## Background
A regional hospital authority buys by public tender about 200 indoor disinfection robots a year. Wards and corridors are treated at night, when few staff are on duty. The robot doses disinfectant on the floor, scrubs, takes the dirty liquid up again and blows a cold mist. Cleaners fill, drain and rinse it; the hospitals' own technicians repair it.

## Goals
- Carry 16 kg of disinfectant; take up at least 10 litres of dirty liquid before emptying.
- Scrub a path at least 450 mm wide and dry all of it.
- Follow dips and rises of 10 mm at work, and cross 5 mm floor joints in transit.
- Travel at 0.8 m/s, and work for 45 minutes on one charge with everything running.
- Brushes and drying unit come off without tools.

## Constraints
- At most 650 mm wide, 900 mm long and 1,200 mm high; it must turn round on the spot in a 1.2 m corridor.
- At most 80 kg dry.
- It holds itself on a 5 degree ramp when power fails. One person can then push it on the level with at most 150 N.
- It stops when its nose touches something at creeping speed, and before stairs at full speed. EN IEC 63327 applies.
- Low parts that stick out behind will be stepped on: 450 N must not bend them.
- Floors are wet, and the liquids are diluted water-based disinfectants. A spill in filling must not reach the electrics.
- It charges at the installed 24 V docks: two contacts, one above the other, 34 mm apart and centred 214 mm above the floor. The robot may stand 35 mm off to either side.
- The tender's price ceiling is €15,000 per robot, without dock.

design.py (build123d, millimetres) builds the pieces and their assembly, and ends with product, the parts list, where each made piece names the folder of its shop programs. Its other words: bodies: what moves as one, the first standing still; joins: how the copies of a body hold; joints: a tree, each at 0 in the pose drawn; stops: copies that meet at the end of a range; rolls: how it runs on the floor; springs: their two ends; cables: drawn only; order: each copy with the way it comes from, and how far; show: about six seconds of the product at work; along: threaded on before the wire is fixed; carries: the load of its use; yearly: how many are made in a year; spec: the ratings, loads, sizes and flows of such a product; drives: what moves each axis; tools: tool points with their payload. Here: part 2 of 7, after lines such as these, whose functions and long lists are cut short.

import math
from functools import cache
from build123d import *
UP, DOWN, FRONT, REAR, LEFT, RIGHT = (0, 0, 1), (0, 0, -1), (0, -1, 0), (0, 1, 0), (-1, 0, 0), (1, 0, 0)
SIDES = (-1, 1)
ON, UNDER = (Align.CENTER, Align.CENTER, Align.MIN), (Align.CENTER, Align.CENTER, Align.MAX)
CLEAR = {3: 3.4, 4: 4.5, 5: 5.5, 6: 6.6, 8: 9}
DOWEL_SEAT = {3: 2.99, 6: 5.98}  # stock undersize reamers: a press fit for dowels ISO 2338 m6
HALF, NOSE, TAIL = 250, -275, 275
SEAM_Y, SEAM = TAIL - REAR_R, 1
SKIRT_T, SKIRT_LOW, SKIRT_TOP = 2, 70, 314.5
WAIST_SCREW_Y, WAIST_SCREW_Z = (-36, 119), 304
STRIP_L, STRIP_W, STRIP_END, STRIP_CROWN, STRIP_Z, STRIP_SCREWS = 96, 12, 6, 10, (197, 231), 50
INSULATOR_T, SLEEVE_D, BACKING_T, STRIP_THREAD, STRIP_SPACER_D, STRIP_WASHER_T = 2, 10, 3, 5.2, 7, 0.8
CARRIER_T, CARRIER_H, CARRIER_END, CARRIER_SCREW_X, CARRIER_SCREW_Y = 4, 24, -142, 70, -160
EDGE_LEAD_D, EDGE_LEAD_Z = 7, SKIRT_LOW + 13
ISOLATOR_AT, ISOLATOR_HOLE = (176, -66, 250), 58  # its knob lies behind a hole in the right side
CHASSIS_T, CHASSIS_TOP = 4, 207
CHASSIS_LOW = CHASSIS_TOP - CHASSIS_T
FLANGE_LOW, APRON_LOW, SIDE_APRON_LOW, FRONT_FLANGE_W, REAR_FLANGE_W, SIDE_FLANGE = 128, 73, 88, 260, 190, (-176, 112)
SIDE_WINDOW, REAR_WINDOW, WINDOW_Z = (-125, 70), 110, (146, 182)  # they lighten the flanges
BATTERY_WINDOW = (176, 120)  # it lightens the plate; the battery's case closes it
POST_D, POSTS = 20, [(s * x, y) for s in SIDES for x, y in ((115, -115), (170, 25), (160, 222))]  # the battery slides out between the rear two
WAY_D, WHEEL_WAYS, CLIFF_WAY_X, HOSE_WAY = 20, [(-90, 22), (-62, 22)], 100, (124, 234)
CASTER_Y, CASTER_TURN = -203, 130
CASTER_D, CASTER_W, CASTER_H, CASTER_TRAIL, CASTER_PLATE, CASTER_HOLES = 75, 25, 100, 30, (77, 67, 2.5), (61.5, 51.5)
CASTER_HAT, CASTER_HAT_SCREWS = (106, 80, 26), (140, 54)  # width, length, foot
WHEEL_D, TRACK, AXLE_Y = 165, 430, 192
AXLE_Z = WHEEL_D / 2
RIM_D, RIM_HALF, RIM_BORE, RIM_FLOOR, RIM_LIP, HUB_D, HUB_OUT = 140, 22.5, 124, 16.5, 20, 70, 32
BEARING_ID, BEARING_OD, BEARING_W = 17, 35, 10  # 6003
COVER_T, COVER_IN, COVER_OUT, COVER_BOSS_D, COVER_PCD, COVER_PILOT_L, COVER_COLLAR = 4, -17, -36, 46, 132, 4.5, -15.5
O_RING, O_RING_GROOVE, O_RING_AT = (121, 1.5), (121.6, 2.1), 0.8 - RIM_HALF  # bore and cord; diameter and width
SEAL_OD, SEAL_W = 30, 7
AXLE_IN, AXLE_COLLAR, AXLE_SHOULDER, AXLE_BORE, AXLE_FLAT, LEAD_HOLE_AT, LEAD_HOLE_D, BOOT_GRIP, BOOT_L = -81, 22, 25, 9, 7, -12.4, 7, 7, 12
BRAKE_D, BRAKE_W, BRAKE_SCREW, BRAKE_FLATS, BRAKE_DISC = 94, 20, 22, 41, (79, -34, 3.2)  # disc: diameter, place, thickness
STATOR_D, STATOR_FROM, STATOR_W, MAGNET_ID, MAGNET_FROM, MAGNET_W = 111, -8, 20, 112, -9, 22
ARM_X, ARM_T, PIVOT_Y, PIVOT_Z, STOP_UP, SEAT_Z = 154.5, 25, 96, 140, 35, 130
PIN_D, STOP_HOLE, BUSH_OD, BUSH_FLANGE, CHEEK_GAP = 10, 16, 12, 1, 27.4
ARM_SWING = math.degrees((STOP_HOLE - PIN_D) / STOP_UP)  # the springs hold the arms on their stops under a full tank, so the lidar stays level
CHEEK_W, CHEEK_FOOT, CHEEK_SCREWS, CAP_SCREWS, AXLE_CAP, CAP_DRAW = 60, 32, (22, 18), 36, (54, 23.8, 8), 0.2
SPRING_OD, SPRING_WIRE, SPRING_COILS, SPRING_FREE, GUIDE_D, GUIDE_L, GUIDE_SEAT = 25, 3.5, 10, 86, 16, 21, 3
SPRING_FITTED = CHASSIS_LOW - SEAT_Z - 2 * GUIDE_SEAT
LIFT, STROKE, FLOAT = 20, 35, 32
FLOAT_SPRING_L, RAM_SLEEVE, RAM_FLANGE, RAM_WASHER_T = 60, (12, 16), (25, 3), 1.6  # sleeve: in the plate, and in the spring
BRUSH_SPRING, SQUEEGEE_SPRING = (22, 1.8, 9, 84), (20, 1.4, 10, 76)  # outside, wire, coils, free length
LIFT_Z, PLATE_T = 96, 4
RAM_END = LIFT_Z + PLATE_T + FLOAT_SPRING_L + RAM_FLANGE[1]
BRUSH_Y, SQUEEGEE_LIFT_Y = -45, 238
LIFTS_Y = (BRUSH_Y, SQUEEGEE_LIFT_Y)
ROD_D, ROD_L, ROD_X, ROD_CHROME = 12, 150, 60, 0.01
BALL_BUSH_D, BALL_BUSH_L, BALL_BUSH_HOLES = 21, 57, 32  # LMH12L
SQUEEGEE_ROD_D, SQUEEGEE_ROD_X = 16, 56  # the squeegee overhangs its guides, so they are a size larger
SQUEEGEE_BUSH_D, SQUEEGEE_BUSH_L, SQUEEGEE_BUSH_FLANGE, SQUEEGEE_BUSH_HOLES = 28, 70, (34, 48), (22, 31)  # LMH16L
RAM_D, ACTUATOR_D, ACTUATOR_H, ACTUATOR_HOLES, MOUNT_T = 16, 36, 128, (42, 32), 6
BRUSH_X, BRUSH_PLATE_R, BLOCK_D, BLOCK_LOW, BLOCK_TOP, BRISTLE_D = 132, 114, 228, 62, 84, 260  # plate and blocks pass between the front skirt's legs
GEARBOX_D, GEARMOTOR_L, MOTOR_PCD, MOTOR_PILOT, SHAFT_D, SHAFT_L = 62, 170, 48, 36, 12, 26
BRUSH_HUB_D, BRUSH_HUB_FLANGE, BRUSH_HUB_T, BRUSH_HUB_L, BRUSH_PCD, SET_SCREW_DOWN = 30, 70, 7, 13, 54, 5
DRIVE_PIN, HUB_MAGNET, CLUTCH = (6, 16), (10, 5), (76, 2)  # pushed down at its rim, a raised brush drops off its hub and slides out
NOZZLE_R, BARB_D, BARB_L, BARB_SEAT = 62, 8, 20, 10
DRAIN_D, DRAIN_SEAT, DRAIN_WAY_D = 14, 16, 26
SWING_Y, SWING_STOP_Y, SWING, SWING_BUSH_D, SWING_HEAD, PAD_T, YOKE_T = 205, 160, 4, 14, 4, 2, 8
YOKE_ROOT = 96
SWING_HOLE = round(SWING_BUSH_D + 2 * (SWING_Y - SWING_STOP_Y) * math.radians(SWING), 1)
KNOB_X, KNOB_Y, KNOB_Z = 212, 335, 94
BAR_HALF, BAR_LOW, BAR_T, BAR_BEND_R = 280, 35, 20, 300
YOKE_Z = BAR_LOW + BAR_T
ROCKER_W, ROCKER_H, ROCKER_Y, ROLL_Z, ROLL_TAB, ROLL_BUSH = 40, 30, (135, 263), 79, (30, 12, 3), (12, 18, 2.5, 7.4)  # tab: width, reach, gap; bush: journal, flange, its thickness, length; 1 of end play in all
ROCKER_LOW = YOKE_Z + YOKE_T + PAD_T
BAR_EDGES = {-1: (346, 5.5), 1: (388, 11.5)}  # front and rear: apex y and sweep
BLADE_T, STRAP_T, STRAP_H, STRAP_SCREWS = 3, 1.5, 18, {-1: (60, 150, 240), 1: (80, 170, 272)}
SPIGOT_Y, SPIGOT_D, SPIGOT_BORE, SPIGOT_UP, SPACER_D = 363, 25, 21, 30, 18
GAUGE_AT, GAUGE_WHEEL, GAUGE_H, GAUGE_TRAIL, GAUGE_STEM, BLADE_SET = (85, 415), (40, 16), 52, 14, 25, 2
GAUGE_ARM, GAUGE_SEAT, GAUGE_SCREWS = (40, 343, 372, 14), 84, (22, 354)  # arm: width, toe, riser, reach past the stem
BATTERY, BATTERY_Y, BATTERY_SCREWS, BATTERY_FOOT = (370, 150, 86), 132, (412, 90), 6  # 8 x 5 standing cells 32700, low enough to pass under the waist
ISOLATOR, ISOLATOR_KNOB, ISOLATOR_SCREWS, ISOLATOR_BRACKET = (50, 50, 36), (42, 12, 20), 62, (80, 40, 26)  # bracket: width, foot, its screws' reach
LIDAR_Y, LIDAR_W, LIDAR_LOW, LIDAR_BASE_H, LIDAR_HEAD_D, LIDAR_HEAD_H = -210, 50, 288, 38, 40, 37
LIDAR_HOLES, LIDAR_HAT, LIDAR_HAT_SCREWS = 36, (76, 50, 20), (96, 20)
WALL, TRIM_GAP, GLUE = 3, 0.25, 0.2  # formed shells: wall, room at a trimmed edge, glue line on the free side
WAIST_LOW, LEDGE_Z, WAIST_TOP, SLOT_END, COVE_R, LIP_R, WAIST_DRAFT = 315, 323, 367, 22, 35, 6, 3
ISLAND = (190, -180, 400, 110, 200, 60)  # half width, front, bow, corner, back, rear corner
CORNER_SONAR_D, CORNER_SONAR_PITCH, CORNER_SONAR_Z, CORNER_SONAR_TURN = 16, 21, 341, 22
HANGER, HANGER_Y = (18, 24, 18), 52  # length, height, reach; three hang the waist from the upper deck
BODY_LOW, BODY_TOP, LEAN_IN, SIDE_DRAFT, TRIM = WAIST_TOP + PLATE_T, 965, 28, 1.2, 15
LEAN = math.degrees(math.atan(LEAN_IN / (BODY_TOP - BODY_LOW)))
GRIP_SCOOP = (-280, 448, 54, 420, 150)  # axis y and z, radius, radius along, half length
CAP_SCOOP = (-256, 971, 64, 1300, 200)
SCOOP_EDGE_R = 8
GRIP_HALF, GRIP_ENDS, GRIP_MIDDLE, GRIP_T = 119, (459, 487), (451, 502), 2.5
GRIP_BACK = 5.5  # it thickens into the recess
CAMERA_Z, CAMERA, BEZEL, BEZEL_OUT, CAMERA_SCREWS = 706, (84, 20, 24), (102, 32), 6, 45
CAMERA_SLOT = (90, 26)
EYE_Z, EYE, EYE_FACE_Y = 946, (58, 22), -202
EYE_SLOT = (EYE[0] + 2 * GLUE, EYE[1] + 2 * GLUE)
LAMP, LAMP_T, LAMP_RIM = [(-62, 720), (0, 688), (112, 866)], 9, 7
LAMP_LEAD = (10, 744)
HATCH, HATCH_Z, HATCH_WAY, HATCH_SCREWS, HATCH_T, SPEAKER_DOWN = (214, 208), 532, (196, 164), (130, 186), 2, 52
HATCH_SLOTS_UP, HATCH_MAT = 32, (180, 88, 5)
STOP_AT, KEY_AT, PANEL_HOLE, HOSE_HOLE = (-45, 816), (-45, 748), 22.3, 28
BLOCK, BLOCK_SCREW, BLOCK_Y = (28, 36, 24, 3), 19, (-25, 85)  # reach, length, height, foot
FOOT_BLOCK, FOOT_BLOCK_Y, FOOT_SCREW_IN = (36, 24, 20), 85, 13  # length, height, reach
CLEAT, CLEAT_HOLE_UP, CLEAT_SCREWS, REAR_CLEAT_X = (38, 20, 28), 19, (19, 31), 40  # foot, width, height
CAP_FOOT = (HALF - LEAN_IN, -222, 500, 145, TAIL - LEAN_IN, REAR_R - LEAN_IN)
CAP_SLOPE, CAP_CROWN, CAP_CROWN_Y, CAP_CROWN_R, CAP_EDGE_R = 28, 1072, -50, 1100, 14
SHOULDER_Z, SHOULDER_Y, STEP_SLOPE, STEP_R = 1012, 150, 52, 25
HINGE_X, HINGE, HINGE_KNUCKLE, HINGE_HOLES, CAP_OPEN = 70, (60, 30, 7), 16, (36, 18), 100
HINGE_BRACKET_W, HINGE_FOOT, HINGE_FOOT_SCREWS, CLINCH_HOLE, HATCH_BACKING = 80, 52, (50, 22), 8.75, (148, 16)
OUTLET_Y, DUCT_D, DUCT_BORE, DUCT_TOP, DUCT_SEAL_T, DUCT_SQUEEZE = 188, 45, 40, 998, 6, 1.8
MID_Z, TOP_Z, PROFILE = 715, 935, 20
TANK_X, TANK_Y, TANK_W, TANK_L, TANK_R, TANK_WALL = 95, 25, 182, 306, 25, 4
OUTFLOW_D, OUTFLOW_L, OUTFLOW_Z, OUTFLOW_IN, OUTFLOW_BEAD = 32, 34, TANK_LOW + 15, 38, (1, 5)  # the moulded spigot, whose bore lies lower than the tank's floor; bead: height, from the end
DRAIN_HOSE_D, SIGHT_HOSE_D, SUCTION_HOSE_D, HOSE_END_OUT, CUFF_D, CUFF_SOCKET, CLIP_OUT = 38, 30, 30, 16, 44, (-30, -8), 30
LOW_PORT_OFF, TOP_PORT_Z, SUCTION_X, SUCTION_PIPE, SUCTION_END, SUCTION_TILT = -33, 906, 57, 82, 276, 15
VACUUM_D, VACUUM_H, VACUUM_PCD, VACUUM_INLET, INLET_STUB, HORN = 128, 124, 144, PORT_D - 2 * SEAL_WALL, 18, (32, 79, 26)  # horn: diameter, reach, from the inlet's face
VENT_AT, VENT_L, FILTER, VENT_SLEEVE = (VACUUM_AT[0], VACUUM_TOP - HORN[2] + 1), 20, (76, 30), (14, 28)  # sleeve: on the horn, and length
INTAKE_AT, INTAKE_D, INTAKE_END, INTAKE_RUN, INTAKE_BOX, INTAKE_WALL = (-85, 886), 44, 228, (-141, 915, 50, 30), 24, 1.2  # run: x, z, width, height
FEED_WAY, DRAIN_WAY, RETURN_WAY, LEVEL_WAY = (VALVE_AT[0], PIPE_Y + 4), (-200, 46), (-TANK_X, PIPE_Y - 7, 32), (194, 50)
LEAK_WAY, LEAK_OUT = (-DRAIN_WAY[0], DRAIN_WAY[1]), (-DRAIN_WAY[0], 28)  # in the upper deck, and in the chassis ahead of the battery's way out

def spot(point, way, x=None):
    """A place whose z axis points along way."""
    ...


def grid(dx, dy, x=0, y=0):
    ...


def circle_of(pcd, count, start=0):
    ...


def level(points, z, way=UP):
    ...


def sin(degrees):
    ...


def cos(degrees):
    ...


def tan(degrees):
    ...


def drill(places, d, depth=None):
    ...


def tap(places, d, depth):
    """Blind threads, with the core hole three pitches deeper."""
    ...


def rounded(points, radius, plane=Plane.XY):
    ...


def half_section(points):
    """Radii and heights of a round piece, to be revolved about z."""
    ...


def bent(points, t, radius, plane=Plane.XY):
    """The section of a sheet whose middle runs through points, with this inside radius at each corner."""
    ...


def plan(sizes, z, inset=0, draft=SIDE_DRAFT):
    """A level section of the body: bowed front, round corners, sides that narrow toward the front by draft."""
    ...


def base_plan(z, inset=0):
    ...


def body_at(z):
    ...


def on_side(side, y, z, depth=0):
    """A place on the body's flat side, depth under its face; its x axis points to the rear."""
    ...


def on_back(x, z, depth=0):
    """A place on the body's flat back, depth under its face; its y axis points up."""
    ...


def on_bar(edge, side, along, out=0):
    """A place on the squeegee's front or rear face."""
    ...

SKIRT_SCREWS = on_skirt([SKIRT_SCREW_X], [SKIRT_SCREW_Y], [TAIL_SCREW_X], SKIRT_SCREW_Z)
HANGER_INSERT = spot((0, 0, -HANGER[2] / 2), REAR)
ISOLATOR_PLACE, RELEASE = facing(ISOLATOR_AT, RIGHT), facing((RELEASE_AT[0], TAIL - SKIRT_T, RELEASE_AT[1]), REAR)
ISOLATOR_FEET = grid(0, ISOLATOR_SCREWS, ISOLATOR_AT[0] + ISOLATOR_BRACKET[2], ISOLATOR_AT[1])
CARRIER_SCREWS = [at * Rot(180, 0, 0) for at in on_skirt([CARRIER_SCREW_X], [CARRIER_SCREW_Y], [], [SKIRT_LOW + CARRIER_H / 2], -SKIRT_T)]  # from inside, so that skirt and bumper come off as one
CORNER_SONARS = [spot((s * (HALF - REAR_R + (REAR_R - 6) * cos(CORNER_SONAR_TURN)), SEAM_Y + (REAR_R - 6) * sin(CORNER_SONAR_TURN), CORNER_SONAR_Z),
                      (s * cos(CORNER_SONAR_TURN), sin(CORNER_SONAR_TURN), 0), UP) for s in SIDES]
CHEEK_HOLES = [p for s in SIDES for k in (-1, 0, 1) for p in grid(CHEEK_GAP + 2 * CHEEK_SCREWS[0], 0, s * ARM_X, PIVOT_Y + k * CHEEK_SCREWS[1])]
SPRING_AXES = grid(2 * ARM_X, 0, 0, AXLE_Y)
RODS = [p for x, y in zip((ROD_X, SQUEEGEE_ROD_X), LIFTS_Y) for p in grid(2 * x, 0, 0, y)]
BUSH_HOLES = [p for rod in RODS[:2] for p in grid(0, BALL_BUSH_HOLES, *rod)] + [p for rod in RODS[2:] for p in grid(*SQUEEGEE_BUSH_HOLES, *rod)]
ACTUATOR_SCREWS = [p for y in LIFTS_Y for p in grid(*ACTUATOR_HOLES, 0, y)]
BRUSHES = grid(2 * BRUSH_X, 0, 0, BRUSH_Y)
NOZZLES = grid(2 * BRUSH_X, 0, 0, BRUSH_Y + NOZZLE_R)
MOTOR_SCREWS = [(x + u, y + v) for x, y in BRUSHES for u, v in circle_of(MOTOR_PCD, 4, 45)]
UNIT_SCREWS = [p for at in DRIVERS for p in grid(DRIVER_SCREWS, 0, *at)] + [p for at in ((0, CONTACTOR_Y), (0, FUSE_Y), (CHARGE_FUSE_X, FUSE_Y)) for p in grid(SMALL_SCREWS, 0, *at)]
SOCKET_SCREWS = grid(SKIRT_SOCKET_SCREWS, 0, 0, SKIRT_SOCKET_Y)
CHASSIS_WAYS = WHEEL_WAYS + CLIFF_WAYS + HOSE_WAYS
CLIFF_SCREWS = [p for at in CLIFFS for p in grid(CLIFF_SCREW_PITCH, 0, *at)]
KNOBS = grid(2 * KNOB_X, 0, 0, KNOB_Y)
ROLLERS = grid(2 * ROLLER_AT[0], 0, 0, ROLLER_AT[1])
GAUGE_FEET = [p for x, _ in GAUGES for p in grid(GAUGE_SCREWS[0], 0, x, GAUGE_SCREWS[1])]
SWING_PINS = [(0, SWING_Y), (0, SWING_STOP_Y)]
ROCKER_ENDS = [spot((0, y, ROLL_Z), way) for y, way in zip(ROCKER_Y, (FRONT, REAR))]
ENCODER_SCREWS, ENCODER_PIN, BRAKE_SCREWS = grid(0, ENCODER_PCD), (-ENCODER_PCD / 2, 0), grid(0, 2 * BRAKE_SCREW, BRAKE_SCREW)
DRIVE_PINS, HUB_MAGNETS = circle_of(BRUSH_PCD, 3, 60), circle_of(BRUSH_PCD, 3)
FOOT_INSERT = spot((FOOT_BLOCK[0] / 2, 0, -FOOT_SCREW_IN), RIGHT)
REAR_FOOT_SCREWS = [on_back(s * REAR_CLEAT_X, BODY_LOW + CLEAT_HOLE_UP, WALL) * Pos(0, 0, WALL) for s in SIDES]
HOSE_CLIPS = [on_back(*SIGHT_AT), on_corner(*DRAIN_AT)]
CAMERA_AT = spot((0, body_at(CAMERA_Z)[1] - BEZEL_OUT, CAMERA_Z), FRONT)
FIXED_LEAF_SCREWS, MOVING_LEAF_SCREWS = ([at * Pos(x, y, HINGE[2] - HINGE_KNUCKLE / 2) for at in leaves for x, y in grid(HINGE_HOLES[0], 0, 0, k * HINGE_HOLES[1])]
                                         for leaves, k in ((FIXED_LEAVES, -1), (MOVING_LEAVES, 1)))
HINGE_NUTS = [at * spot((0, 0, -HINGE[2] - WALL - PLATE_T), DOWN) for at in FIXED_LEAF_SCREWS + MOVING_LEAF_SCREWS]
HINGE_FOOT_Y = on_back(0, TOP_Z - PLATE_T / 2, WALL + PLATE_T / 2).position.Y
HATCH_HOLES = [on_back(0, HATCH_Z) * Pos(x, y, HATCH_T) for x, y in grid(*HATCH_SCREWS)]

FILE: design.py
@cache
def make_strip_insulator():
    with BuildPart() as insulator:
        with BuildSketch():
            SlotOverall(STRIP_L + 12, STRIP_W + 2)
        extrude(amount=INSULATOR_T + STRIP_END - 1)
        fillet(insulator.edges().group_by(Axis.Z)[-1], 2)
        with Locations((0, 0, INSULATOR_T)):
            Box(STRIP_L + 0.6, 2 * STRIP_W, STRIP_CROWN, align=ON, mode=Mode.SUBTRACT)
        with Locations(*grid(STRIP_SCREWS, 0)):
            Cylinder(SLEEVE_D / 2, SKIRT_T - 0.3, align=UNDER)
        drill(grid(STRIP_SCREWS, 0), STRIP_SPACER_D + 0.3)
    return insulator.part


@cache
def make_strip_backing():
    with BuildPart() as backing:
        with BuildSketch():
            RectangleRounded(STRIP_SCREWS + 20, STRIP_Z[1] - STRIP_Z[0] + 18, 5)
        extrude(amount=BACKING_T)
        drill(grid(STRIP_SCREWS, STRIP_Z[1] - STRIP_Z[0]), STRIP_SPACER_D + 0.2)
    return backing.part


@cache
def waist_body(inset, past=0):
    """The waist as a solid, inset under its outer face, and past its upper and lower edge."""
    low, top = WAIST_LOW - past, WAIST_TOP + past
    foot = base_plan(low, inset - past * tan(WAIST_DRAFT))
    with BuildPart() as back:
        extrude(foot, amount=top - low, taper=WAIST_DRAFT)
        split(bisect_by=Plane((0, SLOT_END + inset, WAIST_LOW), z_dir=(0, 1, -tan(2 * WAIST_DRAFT))))
        fillet(back.edges().filter_by(lambda e: e.center().Y < SLOT_END + 20 and abs(e.tangent_at(0.5).Z) > 0.9), LIP_R - inset)
    with BuildPart() as waist:
        extrude(foot, amount=LEDGE_Z - inset - low, taper=WAIST_DRAFT)
        fillet(waist.edges().group_by(Axis.Z)[-1], LIP_R - inset)
        extrude(plan(ISLAND, LEDGE_Z - inset, inset * (1 - tan(WAIST_DRAFT)), 0), amount=top - LEDGE_Z + inset, taper=WAIST_DRAFT)
        ledge = waist.faces().filter_by(Plane.XY).sort_by(Axis.Z)[1]
        fillet(ledge.inner_wires()[0].edges(), COVE_R + inset)
        add(back.part)
    return waist.part


@cache
def make_waist():
    with BuildPart() as waist:
        add(waist_body(0))
        add(waist_body(WALL, 2), mode=Mode.SUBTRACT)
        split(bisect_by=Plane.XY.offset(WAIST_TOP - TRIM_GAP), keep=Keep.BOTTOM)
        with BuildSketch(Plane.XY.offset(WAIST_LOW)):
            with Locations((0, LIDAR_Y)):
                RectangleRounded(LIDAR_W + 4, LIDAR_W + 2, 6)
        extrude(amount=WAIST_TOP - WAIST_LOW, mode=Mode.SUBTRACT)
        drill([at * Pos(p) for at in CORNER_SONARS for p in grid(CORNER_SONAR_PITCH, 0)], CORNER_SONAR_D + 0.2, 12)
    return waist.part


def waist_block(*head):
    with BuildPart() as block:
        with BuildSketch(Plane.YZ):
            with BuildLine():
                Polyline((-7, -11), (-7, 0), (WAIST_LOW - WAIST_SCREW_Z - 0.5, 0), *head, close=True)
            make_face()
        extrude(amount=9, both=True)
        drill([Pos()], 5, 8)  # heat-set insert M4
    return block.part


@cache
def make_ledge_block():  # bonded under the waist's ledge
    top = LEDGE_Z - WALL - WAIST_SCREW_Z
    return waist_block((WAIST_LOW - WAIST_SCREW_Z - 0.5, -2), (top, -6), (top, -20), (top - 4, -20))


@cache
def make_band_block():  # bonded inside the waist's band
    low, step = WAIST_LOW - WAIST_SCREW_Z - 0.5, WALL - SKIRT_T
    return waist_block((low, -step), (low + 0.5, -step), (low + 25.5, -step - 25 * tan(WAIST_DRAFT)), (low + 25.5, -6))


@cache
def make_waist_hanger():  # bonded inside the waist's band
    length, height, reach = HANGER
    with BuildPart() as hanger:
        with BuildSketch(Plane.YZ):
            with BuildLine():
                Polyline((0, 0), (-height, height * tan(WAIST_DRAFT)), (-height, -4), (-height / 2, -reach), (0, -reach), close=True)
            make_face()
        extrude(amount=length / 2, both=True)
        drill([HANGER_INSERT], 5, 8)  # heat-set insert M4
    return hanger.part


def scoop(sizes, grow):
    """The barrel that hollows a finger recess."""
    y, z, radius, along, half = sizes
    end = radius - along + math.sqrt((along + grow) ** 2 - half ** 2)
    with BuildPart() as barrel:
        with BuildSketch(Plane.XY.offset(z)):
            with BuildLine():
                Polyline((-half, y - end), (-half, y), (half, y), (half, y - end))
                ThreePointArc((half, y - end), (0, y - radius - grow), (-half, y - end))
            make_face()
        revolve(axis=Axis((0, y, z), RIGHT))
    return barrel.part


@cache
def body_plain(inset):
    with BuildPart() as body:
        loft([plan(body_at(z), z, inset / cos(LEAN)) for z in (BODY_LOW - TRIM, BODY_TOP + TRIM)], ruled=True)
    return body.part


@cache
def body_solid(inset):
    """The body with both recesses, inset under its outer face, before its upper and lower edge are trimmed."""
    with BuildPart() as body:
        add(body_plain(inset))
        for sizes in (GRIP_SCOOP, CAP_SCOOP):
            add(scoop(sizes, inset), mode=Mode.SUBTRACT)
            hollow = body.faces().filter_by(lambda f: f.geom_type in (GeomType.TORUS, GeomType.REVOLUTION) and abs(f.center().Z - sizes[1]) < 100)
            fillet([e for e in hollow.edges() if e.center().Z < BODY_TOP + TRIM - 0.1], SCOOP_EDGE_R - inset)
    return body.part


@cache
def body_wall():
    with BuildPart() as wall:
        add(body_solid(0))
        add(body_solid(WALL), mode=Mode.SUBTRACT)
        with Locations((0, 0, BODY_LOW + TRIM_GAP)):
            Box(3 * HALF, 3 * TAIL, BODY_TOP - BODY_LOW - 2 * TRIM_GAP, align=ON, mode=Mode.INTERSECT)
    return wall.part


@cache
def make_front_shell():
    with BuildPart() as shell:
        add(body_wall())
        split(bisect_by=Plane.XZ.offset(SEAM - SEAM_Y))
        with BuildSketch(Plane.XZ.offset(150)):
            with Locations((0, CAMERA_Z)):
                SlotOverall(*CAMERA_SLOT)
            with Locations((0, EYE_Z)):
                SlotOverall(*EYE_SLOT)
        extrude(amount=150, mode=Mode.SUBTRACT)
        drill([on_side(s, *LAMP_LEAD) for s in SIDES], 8, 10)
    return shell.part


def hose_notches():
    """Open below, so that the shell is drawn off over the unclipped hoses."""
    with BuildSketch() as notches:
        with Locations(*grid(2 * TANK_X, 0, 0, OUTFLOW_Z - DRAIN_HOSE_D / 2)):
            SlotCenterToCenter(DRAIN_HOSE_D, DRAIN_HOSE_D + 8, rotation=90)
    return notches.sketch


@cache
def make_rear_shell():
    with BuildPart() as shell:
        add(body_wall())
        split(bisect_by=Plane.XZ.offset(-SEAM_Y), keep=Keep.BOTTOM)
        with BuildSketch(Plane.XZ.offset(-200)):
            with Locations((0, HATCH_Z)):
                RectangleRounded(*HATCH_WAY, 12)
            with Locations((SUCTION_X, TOP_PORT_Z)):  # suction pipe
                Circle(HOSE_HOLE / 2)
            add(hose_notches())
        extrude(amount=-100, mode=Mode.SUBTRACT)
        drill([on_back(*STOP_AT), on_back(*KEY_AT)], PANEL_HOLE, 10)
        drill([on_back(*VENT_AT)], HORN[0] + 2, 10)
        drill([on_back(*INTAKE_AT)], INTAKE_D + 2, 10)
        drill(HATCH_HOLES + HOSE_CLIPS + REAR_FOOT_SCREWS, CLEAR[4], 10)
        drill(FIXED_LEAF_SCREWS, CLEAR[6], 12)
    return shell.part


@cache
def make_grip():
    with BuildPart() as grip:
        with BuildSketch(Plane.XZ.offset(200)) as face:
            with BuildLine():
                for z, middle in zip(GRIP_ENDS, GRIP_MIDDLE):
                    ThreePointArc((-GRIP_HALF, z), (0, middle), (GRIP_HALF, z))
                for side in SIDES:
                    Line(*[(side * GRIP_HALF, z) for z in GRIP_ENDS])
            make_face()
            fillet(face.vertices(), 4)
        extrude(amount=100)
        add(body_plain(-GRIP_T), mode=Mode.INTERSECT)
        add(body_plain(0) - scoop(GRIP_SCOOP, -GLUE), mode=Mode.SUBTRACT)
        add(body_plain(GRIP_BACK), mode=Mode.SUBTRACT)
    return grip.part


@cache
def make_camera_bezel():
    with BuildPart() as bezel:
        with BuildSketch():
            SlotOverall(*BEZEL)
        extrude(amount=-20)
        fillet(bezel.edges().group_by(Axis.Z)[-1], 4)
        add(CAMERA_AT.inverse() * body_plain(0), mode=Mode.SUBTRACT)
        with BuildSketch(Plane.XY.offset(-2)):  # the camera's cradle
            SlotOverall(CAMERA_SLOT[0] - 1, CAMERA_SLOT[1] - 1)
        extrude(amount=-CAMERA[2] - 1)
        with BuildSketch():
            SlotOverall(CAMERA[0] + 0.6, CAMERA[1] + 0.6)
        extrude(amount=-CAMERA[2], mode=Mode.SUBTRACT)
        drill(grid(CAMERA_SCREWS, 0), CLEAR[3])
        drill([Pos()], 12)
    return bezel.part


def lamp_outline(side, inset, z):
    with BuildSketch(Plane.XY.offset(z)) as outline:
        Polygon(*[(y - LAMP_LEAD[0], side * (h - LAMP_LEAD[1])) for y, h in LAMP[::side]], align=None)
        if inset:
            offset(amount=-inset, kind=Kind.INTERSECTION)
        fillet(outline.vertices(), max(6 - inset / 2, 1))
    return outline.sketch


@cache
def make_lamp_frame(side):
    with BuildPart() as frame:
        extrude(lamp_outline(side, 0, 0), amount=LAMP_T, dir=UP)
        fillet(frame.edges().group_by(Axis.Z)[-1], 2.5)
        extrude(lamp_outline(side, LAMP_RIM, LAMP_T - 5), amount=LAMP_T, dir=UP, mode=Mode.SUBTRACT)
        drill([Pos()], 8)
    return frame.part


def make_left_lamp_frame():
    return make_lamp_frame(-1)


def make_right_lamp_frame():
    return make_lamp_frame(1)


@cache
def make_lamp_lens():
    """A yellow light guide round the lamp; it is turned over for the other side."""
    with BuildPart() as lens:
        extrude(lamp_outline(1, LAMP_RIM + 0.3, -2), amount=4, dir=UP)
        extrude(lamp_outline(1, LAMP_RIM + 4.5, -2), amount=4, dir=UP, mode=Mode.SUBTRACT)
    return lens.part


@cache
def cap_body(inset, past=0):
    """The cap as a solid, inset under its outer face, and past its lower edge."""
    radius = CAP_CROWN_R - inset
    crown = [(y, CAP_CROWN - CAP_CROWN_R + math.sqrt(radius ** 2 - (y - CAP_CROWN_Y) ** 2)) for y in (NOSE, CAP_CROWN_Y, TAIL)]
    foot = (SHOULDER_Y - inset * tan(STEP_SLOPE / 2), SHOULDER_Z - inset)
    with BuildSketch(Plane.YZ) as side_view:
        with BuildLine():
            ThreePointArc(*crown)
            Polyline(crown[-1], (TAIL, BODY_TOP - 50), (NOSE, BODY_TOP - 50), crown[0])
        make_face()
        Polygon(foot, (2 * TAIL, foot[1]), (2 * TAIL, foot[1] + 100), (foot[0] - 100 / tan(STEP_SLOPE), foot[1] + 100), align=None, mode=Mode.SUBTRACT)
        fillet(side_view.vertices().sort_by_distance((foot[0], foot[1], 0))[0], STEP_R / 2 + inset)
        fillet(side_view.vertices().sort_by(Axis.Y)[-1], STEP_R - inset)
    with BuildPart() as cap:
        extrude(plan(CAP_FOOT, BODY_TOP - past, inset / cos(CAP_SLOPE) - past * tan(CAP_SLOPE)), amount=CAP_CROWN - BODY_TOP + past + 5, taper=CAP_SLOPE)
        extrude(side_view.sketch, amount=HALF, both=True, mode=Mode.INTERSECT)
        shoulder = cap.faces().filter_by(Plane.XY).sort_by(Axis.Z)[-1]
        fillet(shoulder.edges().sort_by(Axis.Y)[-1], CAP_EDGE_R - inset)
    return cap.part


@cache
def make_cap():
    with BuildPart() as cap:
        add(cap_body(0))
        add(cap_body(WALL, 2), mode=Mode.SUBTRACT)
        drill([(0, OUTLET_Y, SHOULDER_Z)], DUCT_D + 0.5, 8)
        drill(MOVING_LEAF_SCREWS, CLEAR[6], 12)
    return cap.part


@cache
def make_mist_outlet():
    r, bore, low = DUCT_D / 2, DUCT_BORE / 2, DUCT_TOP + DUCT_SEAL_T - DUCT_SQUEEZE - SHOULDER_Z
    with BuildPart() as outlet:
        revolve(half_section([(bore, low), (r, low), (r, 0), (r + 4, 0), (r + 4, 2), (r, 5), (r - 1, 20), (bore - 1, 20), (bore, 0)]), Axis.Z)
        with Locations(*[Location((0, y, 10), (-25, 0, 0)) for y in (-11, 0, 11)]):  # vanes throw the mist back from the cap
            vanes = Box(DUCT_D, 1.6, 16, mode=Mode.PRIVATE)
        add(vanes & Solid.make_cylinder(bore + 0.5, 20))
    return outlet.part


@cache
def make_hatch():
    with BuildPart() as hatch:
        with BuildSketch():
            RectangleRounded(*HATCH, 10)
            with GridLocations(60, 12, 3, 7), Locations((0, HATCH_SLOTS_UP)):
                SlotOverall(48, 5, mode=Mode.SUBTRACT)
        extrude(amount=HATCH_T)
        drill(grid(*HATCH_SCREWS), CLEAR[4])
        drill([(x, y - SPEAKER_DOWN) for x, y in [(0, 0), *circle_of(14, 6), *circle_of(28, 12)]], 3.5)  # loudspeaker
    return hatch.part


@cache
def make_hatch_backing():
    with BuildPart() as strip:
        with BuildSketch():
            RectangleRounded(*HATCH_BACKING, 3)
        extrude(amount=-PLATE_T)
        drill(grid(HATCH_SCREWS[0], 0), 4)
    return strip.part


def hinge_angle(middle, radius, nuts, threads=()):
    with BuildPart() as angle:
        extrude(bent(middle, PLATE_T, radius, Plane.YZ), amount=HINGE_BRACKET_W / 2, both=True)
        drill([Pos(HINGE_X, 0, 0) * at for at in nuts], CLINCH_HOLE, 5)
        if threads:
            drill(threads, 4, 5)
    return angle.part


@cache
def make_hinge_bracket():  # takes a hinge's load past the rear shell into the top deck
    low, top = TOP_Z - PLATE_T / 2, on_back(0, BODY_TOP - 3, WALL + PLATE_T / 2).position
    threads = level(grid(HINGE_FOOT_SCREWS[0], 0, 0, HINGE_FOOT_Y - HINGE_FOOT_SCREWS[1]), TOP_Z)
    return hinge_angle([(HINGE_FOOT_Y - HINGE_FOOT, low), (HINGE_FOOT_Y, low), (top.Y, top.Z)], PLATE_T, HINGE_NUTS[:2], threads)


@cache
def make_cap_stiffener():  # spreads a hinge's load over the cap's slope and shoulder
    depth = WALL + PLATE_T / 2
    slope = [(CAP_FOOT[4] - (z - BODY_TOP) * tan(CAP_SLOPE) - depth / cos(CAP_SLOPE), z) for z in (BODY_TOP + 2, SHOULDER_Z - depth)]
    return hinge_angle([*slope, (SHOULDER_Y + 8, SHOULDER_Z - depth)], CAP_EDGE_R - WALL - PLATE_T + 1, HINGE_NUTS[4:6])


@cache
def make_shell_block():  # bonded inside the shells
    reach, length, height, t = BLOCK
    lean = height * tan(LEAN)
    with BuildPart() as block:
        extrude(half_section([(0, 0), (reach, 0), (reach - t * tan(1), t), (lean + t, height), (lean, height)]), amount=length / 2, both=True)
        with BuildSketch():
            Rectangle(4 * reach, length)
        extrude(amount=height, taper=1, mode=Mode.INTERSECT)
        with BuildSketch(Plane.XY.offset(t)):
            with Locations((t + 0.3 + reach, 0)):
                RectangleRounded(2 * reach, length - 2 * t, 1.5)
        pocket = extrude(amount=height, taper=-1, mode=Mode.PRIVATE)
        add(pocket.fillet(1, pocket.edges().group_by(Axis.Z)[0]), mode=Mode.SUBTRACT)
        drill([(BLOCK_SCREW, 0)], CLEAR[4])
    return block.part


@cache
def make_foot_block():  # bonded inside the front shell; its screw goes in from the open back
    with BuildPart() as block:
        Box(*FOOT_BLOCK, align=UNDER)
        chamfer(block.edges().group_by(Axis.Z)[0], 1)
        drill([FOOT_INSERT], 5, 8)  # heat-set insert M4
    return block.part


def cleat(lean, hole):
    foot, width, height = CLEAT
    t, slope = PLATE_T, tan(lean)
    with BuildPart() as angle:
        extrude(bent([(t / 2 / cos(lean) + z * slope, z) for z in (height, t / 2)] + [(foot, t / 2)], t, t, Plane.XZ), amount=width / 2, both=True)
        drill([(x, 0, t) for x in CLEAT_SCREWS], CLEAR[4], t)
        drill([spot((CLEAT_HOLE_UP * slope, 0, CLEAT_HOLE_UP), (-1, 0, slope))], hole, t + 1)
    return angle.part


@cache
def make_side_cleat():
    return cleat(0, CLEAR[4])


@cache
def make_rear_cleat():
    return cleat(LEAN, 4)


# Chassis and running gear

@cache
def make_chassis():
    t, top = CHASSIS_T, CHASSIS_TOP - CHASSIS_T / 2
    x, y = HALF - SKIRT_T - t / 2, TAIL - SKIRT_T - t / 2
    with BuildPart() as chassis:
        extrude(base_plan(CHASSIS_LOW, SKIRT_T + 4 * t), amount=t)
        for side, low, width in ((-1, APRON_LOW, FRONT_FLANGE_W), (1, FLANGE_LOW, REAR_FLANGE_W)):
            extrude(bent([(0, top), (side * y, top), (side * y, low)], t, t, Plane.YZ), amount=width / 2, both=True)
        extrude(bent([(-x, SIDE_APRON_LOW), (-x, top), (x, top), (x, SIDE_APRON_LOW)], t, t, Plane.XZ.offset(-SIDE_FLANGE[0])), amount=SIDE_FLANGE[1] - SIDE_FLANGE[0], dir=REAR)
        notch = [(CARRIER_END, 0), (CARRIER_END, FLANGE_LOW), (TAIL - 30, FLANGE_LOW), (TAIL - 30, 0)]
        extrude(rounded(notch, 10, Plane.YZ), amount=HALF, both=True, mode=Mode.SUBTRACT)
        extrude(rounded([(y, z) for y, order in zip(SIDE_WINDOW, SIDES) for z in WINDOW_Z[::order]], 12, Plane.YZ), amount=HALF, both=True, mode=Mode.SUBTRACT)
        extrude(rounded([(side * REAR_WINDOW / 2, z) for side in SIDES for z in WINDOW_Z[::side]], 12, Plane.XZ), amount=TAIL, dir=REAR, mode=Mode.SUBTRACT)
        with BuildSketch(Plane.XY.offset(CHASSIS_LOW)), Locations((0, BATTERY_Y)):
            RectangleRounded(*BATTERY_WINDOW, 20)
        extrude(amount=t, mode=Mode.SUBTRACT)
        with Locations((0, NOSE, CHASSIS_LOW)):  # the charging strips' backing passes here
            Box(STRIP_SCREWS + 34, 56, 44, mode=Mode.SUBTRACT)
        with BuildSketch(Plane.XZ.offset(-NOSE)), Locations((0, EDGE_LEAD_Z - 10)):  # the edge's lead drops out of this notch with the skirt
            SlotCenterToCenter(20, 10, rotation=90)
        extrude(amount=-10, mode=Mode.SUBTRACT)
        drill([at for at in CARRIER_SCREWS if at.position.Y < CARRIER_SCREW_Y - 1], 10, 10)  # the heads of the bumper's screws pass
        drill([RELEASE], 12.2, 10)
        drill(SKIRT_SCREWS, 4, 12)
        for d, points in ((4, BUSH_HOLES + ACTUATOR_SCREWS + UNIT_SCREWS + SOCKET_SCREWS + ISOLATOR_FEET + grid(*LIDAR_HAT_SCREWS, 0, LIDAR_Y)), (3, CLIFF_SCREWS),
                          (4, CHEEK_HOLES + SPRING_AXES + grid(*BATTERY_SCREWS, 0, BATTERY_Y)), (CLEAR[6], grid(*CASTER_HAT_SCREWS, 0, CASTER_Y)),
                          (CLEAR[8], POSTS), (BALL_BUSH_D + 0.3, RODS[:2]), (SQUEEGEE_BUSH_D + 0.3, RODS[2:]), (RAM_D + 6, [(0, y) for y in LIFTS_Y]),
                          (GEARBOX_D + 6, BRUSHES), (WAY_D, CHASSIS_WAYS), (DRAIN_SEAT, [DRAIN_WAY, LEAK_OUT])):
            drill(level(points, CHASSIS_TOP), d, 5)
    return chassis.part


def hat(width, length, foot, height, t):
    """A bracket that stands on two feet at z = 0."""
    x, low, top = (width - t) / 2, t / 2, height - t / 2
    with BuildPart() as bracket:
        extrude(bent([(-width / 2 - foot, low), (-x, low), (-x, top), (x, top), (x, low), (width / 2 + foot, low)], t, t, Plane.XZ), amount=length / 2, both=True)
    return bracket.part


@cache
def make_caster_bracket():
    with BuildPart() as bracket:
        add(hat(*CASTER_HAT, CHASSIS_LOW - CASTER_H, CHASSIS_T))
        drill(grid(*CASTER_HOLES), CLEAR[8])
        drill(grid(*CASTER_HAT_SCREWS), CLEAR[6])
    return bracket.part


@cache
def make_lidar_bracket():
    with BuildPart() as bracket:
        add(hat(*LIDAR_HAT, LIDAR_LOW - CHASSIS_TOP, SKIRT_T))
        drill(grid(LIDAR_HOLES, LIDAR_HOLES), CLEAR[3])
        drill(grid(*LIDAR_HAT_SCREWS), CLEAR[4])
    return bracket.part


@cache
def make_isolator_bracket():
    (width, foot, reach), t, up = ISOLATOR_BRACKET, PLATE_T, ISOLATOR_AT[2] - CHASSIS_TOP
    with BuildPart() as bracket:
        extrude(bent([(-t / 2, up + ISOLATOR[1] / 2), (-t / 2, t / 2), (foot, t / 2)], t, t, Plane.XZ), amount=width / 2, both=True)
        drill(level(grid(0, ISOLATOR_SCREWS, reach), t), CLEAR[4], t)
        drill([spot((0, y, up), RIGHT) for _, y in grid(0, ISOLATOR_SCREWS)], 4, t)
    return bracket.part


def tapped_rod(d, length, thread, depth, ends):
    with BuildPart() as rod:
        Cylinder(d / 2, length, align=ON)
        chamfer(rod.edges().filter_by(GeomType.CIRCLE), 0.8)
        tap([(0, 0, k * length) for k in ends], thread, depth)
    return rod.part


@cache
def make_post():
    return tapped_rod(POST_D, WAIST_TOP - CHASSIS_TOP, 8, 20, (0, 1))

@cache
def make_cheek():
    top = CHASSIS_LOW - PIVOT_Z - CHASSIS_T / 2
    with BuildPart() as cheek:
        extrude(bent([(CHASSIS_T / 2, -16), (CHASSIS_T / 2, top), (CHEEK_FOOT, top)], CHASSIS_T, CHASSIS_T, Plane.XZ), amount=CHEEK_W / 2, both=True)
        fillet(cheek.edges().filter_by(Axis.X).group_by(Axis.Z)[0], 26)
        drill([spot((0, 0, z), RIGHT) for z in (0, STOP_UP)], PIN_D + 0.2)
        drill([(CHEEK_SCREWS[0], k * CHEEK_SCREWS[1]) for k in (-1, 0, 1)], CLEAR[4])
    return cheek.part


PIN_GROOVE = CHEEK_GAP + 2 * CHASSIS_T + 0.4


@cache
def make_pivot_pin():
    r, end = PIN_D / 2 - 0.02, PIN_GROOVE + 4
    with BuildPart() as pin:
        revolve(half_section([(0, 3), (7.5, 3), (8, 2.5), (8, 0), (r, 0), (r, -PIN_GROOVE), (4, -PIN_GROOVE), (4, -PIN_GROOVE - 1.05),  # groove for DIN 6799 8
                              (r, -PIN_GROOVE - 1.05), (r, 0.8 - end), (r - 0.8, -end), (0, -end)]), Axis.Z)
    return pin.part


ARM_AXLE = (AXLE_Y - PIVOT_Y, AXLE_Z - PIVOT_Z)
ARM_STOP = (STOP_UP * sin(ARM_SWING / 2), STOP_UP * cos(ARM_SWING / 2))
ARM_BRAKE_HOLES = [(ARM_AXLE[0] + across, ARM_AXLE[1] + up) for up, across in BRAKE_SCREWS]


@cache
def make_suspension_arm():
    (u, v), seat = ARM_AXLE, SEAT_Z - PIVOT_Z
    low = v - AXLE_FLAT + CAP_DRAW  # the cap bears on the axle's flat, not on the arm
    with BuildPart() as arm:
        outline = [(-15, -15), (-15, STOP_UP + 15), (19, STOP_UP + 15), (19, 12), (u - 34, seat), (u + 24, seat), (u + 34, v + 14), (u + 34, low), (u - 34, low), (u - 40, v + 18)]
        extrude(rounded(outline, 9), amount=ARM_T / 2, both=True)
        with BuildSketch():
            with Locations((u, v - 20)):
                SlotCenterToCenter(40, BEARING_ID + 0.06, rotation=90)
        extrude(amount=ARM_T, both=True, mode=Mode.SUBTRACT)
        drill([Pos()], BUSH_OD)
        drill([ARM_STOP], STOP_HOLE)
        drill(ARM_BRAKE_HOLES, CLEAR[5])
        tap([spot((x, y, 0), FRONT) for x, y in grid(CAP_SCREWS, 0, u, low)], 6, 14)
        tap([spot((u, seat, 0), REAR)], 4, 12)
    return arm.part


@cache
def make_axle_cap():
    with BuildPart() as cap:
        with BuildSketch():
            RectangleRounded(AXLE_CAP[1], AXLE_CAP[0], 3)
        extrude(amount=AXLE_CAP[2])
        drill(grid(0, CAP_SCREWS), CLEAR[6])
    return cap.part


@cache
def make_suspension_spring():
    return sleeve(SPRING_OD, SPRING_OD - 2 * SPRING_WIRE, SPRING_FITTED)


@cache
def make_spring_guide():
    r, seat = GUIDE_D / 2, SPRING_OD / 2
    with BuildPart() as guide:
        revolve(half_section([(CLEAR[4] / 2, 0), (seat, 0), (seat, GUIDE_SEAT), (r, GUIDE_SEAT), (r, GUIDE_L - 4), (r - 2, GUIDE_L), (CLEAR[4] / 2, GUIDE_L)]), Axis.Z)
    return guide.part


ARM_AT, AXLE_SEAT, STATOR_SEAT = ARM_X - TRACK / 2, BEARING_ID - 0.015, AXLE_COLLAR + 0.04
BRAKE_AT = ARM_AT + ARM_T / 2


@cache
def make_axle(stock=0):
    """Ground seats: g6 for the standing inner rings of two bearings 6003, which slide on against its shoulders, and a press fit for the stator. Stock is what the lathe leaves on them."""
    r, collar, shoulder, end = AXLE_SEAT / 2, STATOR_SEAT / 2, AXLE_SHOULDER / 2, RIM_FLOOR + BEARING_W
    with BuildPart() as axle:
        revolve(half_section([(0, AXLE_IN), (r - 1, AXLE_IN), (r + stock, AXLE_IN + 1 + stock), (r + stock, COVER_IN), (collar - 0.5, COVER_IN), (shoulder, COVER_IN + 0.5),
                              (shoulder, STATOR_FROM), (collar + stock, STATOR_FROM), (collar + stock, RIM_FLOOR - 1 - stock), (collar - 1, RIM_FLOOR), (r + stock, RIM_FLOOR),
                              (r + stock, end - 0.6 - stock), (r - 0.6, end), (0, end)]), Axis.Z)
        drill([(0, 0, AXLE_IN)], AXLE_BORE, STATOR_FROM - AXLE_IN)
        drill([spot((shoulder, 0, LEAD_HOLE_AT), RIGHT)], LEAD_HOLE_D, shoulder)
        with Locations((-AXLE_FLAT - 5, 0, ARM_AT)):
            Box(10, 2 * BEARING_ID, AXLE_CAP[1] + 0.2, mode=Mode.SUBTRACT)
    return axle.part


COVER_SCREWS = circle_of(COVER_PCD, 6, 30)


@cache
def make_rim():
    """Seat N7 for a bearing 6003, as in the cover."""
    r, bore, seat, shoulder = RIM_D / 2, RIM_BORE / 2, BEARING_OD / 2 - 0.01, MAGNET_FROM + MAGNET_W
    deep = RIM_FLOOR + BEARING_W
    with BuildPart() as rim:
        revolve(half_section([(bore + 0.5, -RIM_HALF), (r - 0.5, -RIM_HALF), (r, 0.5 - RIM_HALF), (r, RIM_LIP), (r + 3, RIM_LIP), (r + 3, RIM_LIP + 2), (r, RIM_LIP + 4),
                              (HUB_D / 2 + 4, RIM_LIP + 4), (HUB_D / 2, HUB_OUT - 2), (HUB_D / 2 - 3, HUB_OUT), (0, HUB_OUT), (0, deep + 1.5), (seat - 3, deep + 1.5),
                              (seat - 3, deep), (seat, deep), (seat, RIM_FLOOR + 0.5), (seat + 0.5, RIM_FLOOR), (bore - 3, RIM_FLOOR), (bore - 3, shoulder), (bore, shoulder),
                              (bore, 0.5 - RIM_HALF)]), Axis.Z)
        tap(level(COVER_SCREWS, -RIM_HALF), 4, 10)
    return rim.part


@cache
def make_wheel_cover():
    r, pilot, boss, seat, seal = RIM_D / 2, RIM_BORE / 2 - 0.02, COVER_BOSS_D / 2, BEARING_OD / 2 - 0.01, SEAL_OD / 2
    face, inside, back = -RIM_HALF - COVER_T, COVER_PILOT_L - RIM_HALF, COVER_IN - BEARING_W - 0.2  # the cover closes without loading the balls
    floor, lip = O_RING_GROOVE[0] / 2, O_RING_AT + O_RING_GROOVE[1]
    with BuildPart() as cover:
        revolve(half_section([(seal + 0.5, COVER_OUT), (boss - 1, COVER_OUT), (boss, COVER_OUT + 1), (boss, face), (r - 0.5, face), (r, face + 0.5), (r, -RIM_HALF), (pilot, -RIM_HALF),
                              (pilot, O_RING_AT), (floor, O_RING_AT), (floor, lip), (pilot, lip), (pilot, inside - 0.5), (pilot - 0.5, inside), (boss, inside), (boss, COVER_COLLAR - 0.5),
                              (boss - 0.5, COVER_COLLAR), (seat + 0.5, COVER_COLLAR), (seat, COVER_COLLAR - 0.5), (seat, back),
                              (seal - 1, back), (seal - 1, COVER_OUT + SEAL_W), (seal, COVER_OUT + SEAL_W), (seal, COVER_OUT + 0.5)]), Axis.Z)
        drill(COVER_SCREWS, CLEAR[4])
        with Locations(*[(x, y, face - 1) for x, y in grid(0, BRAKE_FLATS + 10)]):  # two flats carry the brake's disc
            Box(COVER_BOSS_D, 10, 10, align=UNDER, mode=Mode.SUBTRACT)
    return cover.part


# Brush deck and squeegee

@cache
def make_guide_rod():
    return tapped_rod(ROD_D - 2 * ROD_CHROME, ROD_L, 6, 16, (0,))


@cache
def make_squeegee_rod():
    return tapped_rod(SQUEEGEE_ROD_D - 2 * ROD_CHROME, ROD_L, 6, 16, (0,))


@cache
def make_ram_sleeve():  # a tool's plate slides on it, between the washer and the shoulder
    (low, high), (flange, t), bore = [d / 2 for d in RAM_SLEEVE], RAM_FLANGE, 4.25
    stop, top = PLATE_T + FLOAT, RAM_END - LIFT_Z
    with BuildPart() as part:
        revolve(half_section([(bore, 0), (low - 0.4, 0), (low, 0.4), (low, stop), (high - 0.4, stop), (high, stop + 0.4), (high, top - t), (flange / 2, top - t), (flange / 2, top), (bore, top)]), Axis.Z)
    return part.part


@cache
def make_brush_spring():
    return sleeve(BRUSH_SPRING[0], BRUSH_SPRING[0] - 2 * BRUSH_SPRING[1], FLOAT_SPRING_L)


@cache
def make_squeegee_spring():
    return sleeve(SQUEEGEE_SPRING[0], SQUEEGEE_SPRING[0] - 2 * SQUEEGEE_SPRING[1], FLOAT_SPRING_L)


@cache
def make_brush_plate():
    with BuildPart() as plate:
        with BuildSketch() as outline:
            with Locations(*grid(2 * BRUSH_X, 0)):
                Circle(BRUSH_PLATE_R)
            Rectangle(2 * BRUSH_X, 140)
            fillet(outline.vertices().filter_by(lambda v: abs(v.X) < BRUSH_X / 2 and abs(v.Y) > 1), 15)
        extrude(amount=PLATE_T)
        for d, points in ((MOTOR_PILOT + 0.3, BRUSHES), (CLEAR[5], MOTOR_SCREWS), (CLEAR[6], RODS[:2]), (RAM_SLEEVE[0] + 0.4, [(0, BRUSH_Y)]), (BARB_SEAT, NOZZLES)):
            drill([(x, y - BRUSH_Y) for x, y in points], d)
    return plate.part


@cache
def make_brush_hub():
    r, flange, bore = BRUSH_HUB_D / 2, BRUSH_HUB_FLANGE / 2, SHAFT_D / 2
    floor = LIFT_Z + PLATE_T - SHAFT_L - BLOCK_TOP  # the shaft's end takes the brush's thrust here
    with BuildPart() as hub:
        revolve(half_section([(bore, floor), (4, floor), (4, -BRUSH_HUB_L), (r - 1, -BRUSH_HUB_L), (r, 1 - BRUSH_HUB_L), (r, 0), (flange, 0), (flange, BRUSH_HUB_T - 0.5), (flange - 0.5, BRUSH_HUB_T),
                              (bore + 0.5, BRUSH_HUB_T), (bore, BRUSH_HUB_T - 0.5)]), Axis.Z)
        drill(DRIVE_PINS, DOWEL_SEAT[DRIVE_PIN[0]])
        drill(HUB_MAGNETS, HUB_MAGNET[0] + 0.2)
        drill([spot((r, 0, -SET_SCREW_DOWN), RIGHT)], 6, r)
    return hub.part


@cache
def make_lift_plate():
    (width, reach, gap), t = ROLL_TAB, PLATE_T
    back, front = SQUEEGEE_LIFT_Y + 18, SWING_STOP_Y - 18
    tabs, low = [y + s * (gap + t / 2) for y, s in zip(ROCKER_Y, SIDES)], ROLL_Z - reach - LIFT_Z
    with BuildPart() as plate:
        extrude(rounded([(-ROD_X - 16, back), (-ROD_X - 16, back - 40), (-28, front), (28, front), (ROD_X + 16, back - 40), (ROD_X + 16, back)], 10), amount=t, dir=UP)
        extrude(bent([(tabs[0], low), (tabs[0], t / 2), (tabs[1], t / 2), (tabs[1], low)], t, t, Plane.YZ), amount=width / 2, both=True)
        drill(RODS[2:], CLEAR[6])
        drill([(0, SQUEEGEE_LIFT_Y)], RAM_SLEEVE[0] + 0.4)
        drill([spot((0, SWING_Y, ROLL_Z - LIFT_Z), REAR)], ROLL_BUSH[0] + 0.2)
    return plate.part


@cache
def make_rocker():  # rolls between the lift plate's tabs, and carries the yoke's two pins
    with BuildPart() as rocker:
        with Locations((0, ROCKER_Y[0], ROCKER_LOW)):
            Box(ROCKER_W, ROCKER_Y[1] - ROCKER_Y[0], ROCKER_H, align=(Align.CENTER, Align.MIN, Align.MIN))
        drill([(0, SQUEEGEE_LIFT_Y)], 20)
        tap(ROCKER_ENDS, 6, 14)
        tap(level(SWING_PINS, ROCKER_LOW, DOWN), 8, 18)
    return rocker.part


@cache
def make_roll_bush():
    (r, flange), (t, length), bore = [d / 2 for d in ROLL_BUSH[:2]], ROLL_BUSH[2:], CLEAR[6] / 2
    with BuildPart() as bush:
        revolve(half_section([(bore, 0), (flange, 0), (flange, t), (r, t), (r, length - 0.3), (r - 0.3, length), (bore, length)]), Axis.Z)
    return bush.part


@cache
def make_thrust_pad():
    with BuildPart() as pad:
        with BuildSketch(), Locations((0, (SWING_Y + SWING_STOP_Y) / 2)):
            RectangleRounded(ROCKER_W, SWING_Y - SWING_STOP_Y + 36, 8)
        extrude(amount=PAD_T)
        drill(SWING_PINS, SWING_BUSH_D + 0.3)
    return pad.part


SWING_BUSH_L = PAD_T + YOKE_T + 0.4


@cache
def make_swing_bush():
    r = SWING_BUSH_D / 2
    with BuildPart() as bush:
        revolve(half_section([(4.25, 0), (r - 0.4, 0), (r, 0.4), (r, SWING_BUSH_L), (14, SWING_BUSH_L), (14, SWING_BUSH_L + SWING_HEAD), (4.25, SWING_BUSH_L + SWING_HEAD)]), Axis.Z)
    return bush.part


@cache
def make_squeegee_yoke():
    right = [(22, SWING_STOP_Y - 22), (YOKE_ROOT / 2, SWING_Y + 10), (YOKE_ROOT / 2, TAIL + 20), (KNOB_X + 18, KNOB_Y - 20), (KNOB_X + 18, KNOB_Y + 18), (KNOB_X - 30, KNOB_Y + 18), (60, KNOB_Y)]
    with BuildPart() as yoke:
        extrude(rounded(right + [(-x, y) for x, y in right[::-1]], 12), amount=YOKE_T, dir=UP)
        drill([(0, SWING_Y)], SWING_BUSH_D + 0.4)
        drill([(0, SWING_STOP_Y)], SWING_HOLE)
        drill([(0, SQUEEGEE_LIFT_Y)], 26)
        with BuildSketch(), Locations(*[(x, y + 15) for x, y in KNOBS]):  # open to the rear: a snagged bar pulls out from under its knobs
            SlotCenterToCenter(30, CLEAR[6], rotation=90)
        extrude(amount=YOKE_T, mode=Mode.SUBTRACT)
    return yoke.part


def along_the_bar(edge, near, far, low, height):
    """A strip along the squeegee's front or rear face, from near to far outside it."""
    apex, sweep = BAR_EDGES[edge]
    out = (near + far) / 2
    tips = [on_bar(edge, side, BAR_HALF / cos(sweep), out).position for side in SIDES]
    middle = [(tips[0].X, tips[0].Y), (0, apex + edge * out / cos(sweep)), (tips[1].X, tips[1].Y)]
    with BuildPart() as strip:
        extrude(bent(middle, far - near, BAR_BEND_R + min(edge * near, edge * far), Plane.XY.offset(low)), amount=height, dir=UP)
        drill(strap_screws(edge), CLEAR[4], 10)
    return strip.part


def strap_screws(edge):
    return [on_bar(edge, side, along, BLADE_T + STRAP_T) for side in SIDES for along in STRAP_SCREWS[edge]]


@cache
def make_squeegee_bar():
    front, rear = ([(-BAR_HALF, y - BAR_HALF * tan(a)), (0, y), (BAR_HALF, y - BAR_HALF * tan(a))] for y, a in BAR_EDGES.values())
    with BuildPart() as bar:
        with BuildSketch(Plane.XY.offset(BAR_LOW)) as outline:
            Polygon(*front, *rear[::-1], align=None)
            fillet(outline.vertices().filter_by(lambda v: abs(v.X) < 1), BAR_BEND_R)
        extrude(amount=BAR_T)
        drill([(0, SPIGOT_Y)], SPIGOT_D - 1)
        drill(KNOBS, 6)
        tap(level(ROLLERS + GAUGE_FEET, BAR_LOW + BAR_T), 5, 9)
        for edge in SIDES:
            tap([at * Pos(0, 0, -BLADE_T - STRAP_T) for at in strap_screws(edge)], 4, 7)
    return bar.part


@cache
def make_front_blade():
    with BuildPart() as blade:
        add(along_the_bar(-1, 0, BLADE_T, LIFT, BAR_LOW + BAR_T - LIFT))
        with Locations(*[on_bar(-1, side, along) * Pos(LIFT - BAR_LOW - BAR_T / 2, 0) for side in SIDES for along in range(45, BAR_HALF, 70)]):
            Box(12, 5, 4 * BLADE_T, mode=Mode.SUBTRACT)  # the water comes in here
    return blade.part


@cache
def make_rear_blade():
    return along_the_bar(1, 0, BLADE_T, LIFT, BAR_LOW + BAR_T - LIFT)


@cache
def make_front_strap():
    return along_the_bar(-1, BLADE_T, BLADE_T + STRAP_T, BAR_LOW + 1, STRAP_H)


@cache
def make_rear_strap():
    return along_the_bar(1, BLADE_T, BLADE_T + STRAP_T, BAR_LOW + 1, STRAP_H)


@cache
def make_squeegee_spacer():
    return sleeve(SPACER_D, CLEAR[6], KNOB_Z - YOKE_Z - YOKE_T)


@cache
def make_castor_arm():
    (width, toe, riser, reach), t = GAUGE_ARM, PLATE_T
    low, top = YOKE_Z + t / 2, GAUGE_SEAT + t / 2
    with BuildPart() as arm:
        extrude(bent([(toe, low), (riser, low), (riser, top), (GAUGE_AT[1] + reach, top)], t, t, Plane.YZ), amount=width / 2, both=True)
        fillet(arm.edges().filter_by(Axis.Z).group_by(Axis.Y)[-1], reach)
        drill(level(grid(GAUGE_SCREWS[0], 0, 0, GAUGE_SCREWS[1]), low), CLEAR[5], t)
        drill([(0, GAUGE_AT[1], top)], CLEAR[8], t)
    return arm.part


@cache
def make_hose_spigot():  # for a 25 mm hose
    r, bore, seat = SPIGOT_D / 2, SPIGOT_BORE / 2, (SPIGOT_D - 1) / 2 - 0.03
    with BuildPart() as spigot:
        revolve(half_section([(bore, -14), (seat - 0.5, -14), (seat, -13), (seat, 0), (r + 2.5, 0), (r + 2.5, 3), (r, 3), (r, SPIGOT_UP - 3), (r - 1, SPIGOT_UP), (bore, SPIGOT_UP)]), Axis.Z)
    return spigot.part


# Frame of the body

def in_plan(places):
    return [(at.position.X, at.position.Y) for at in places]
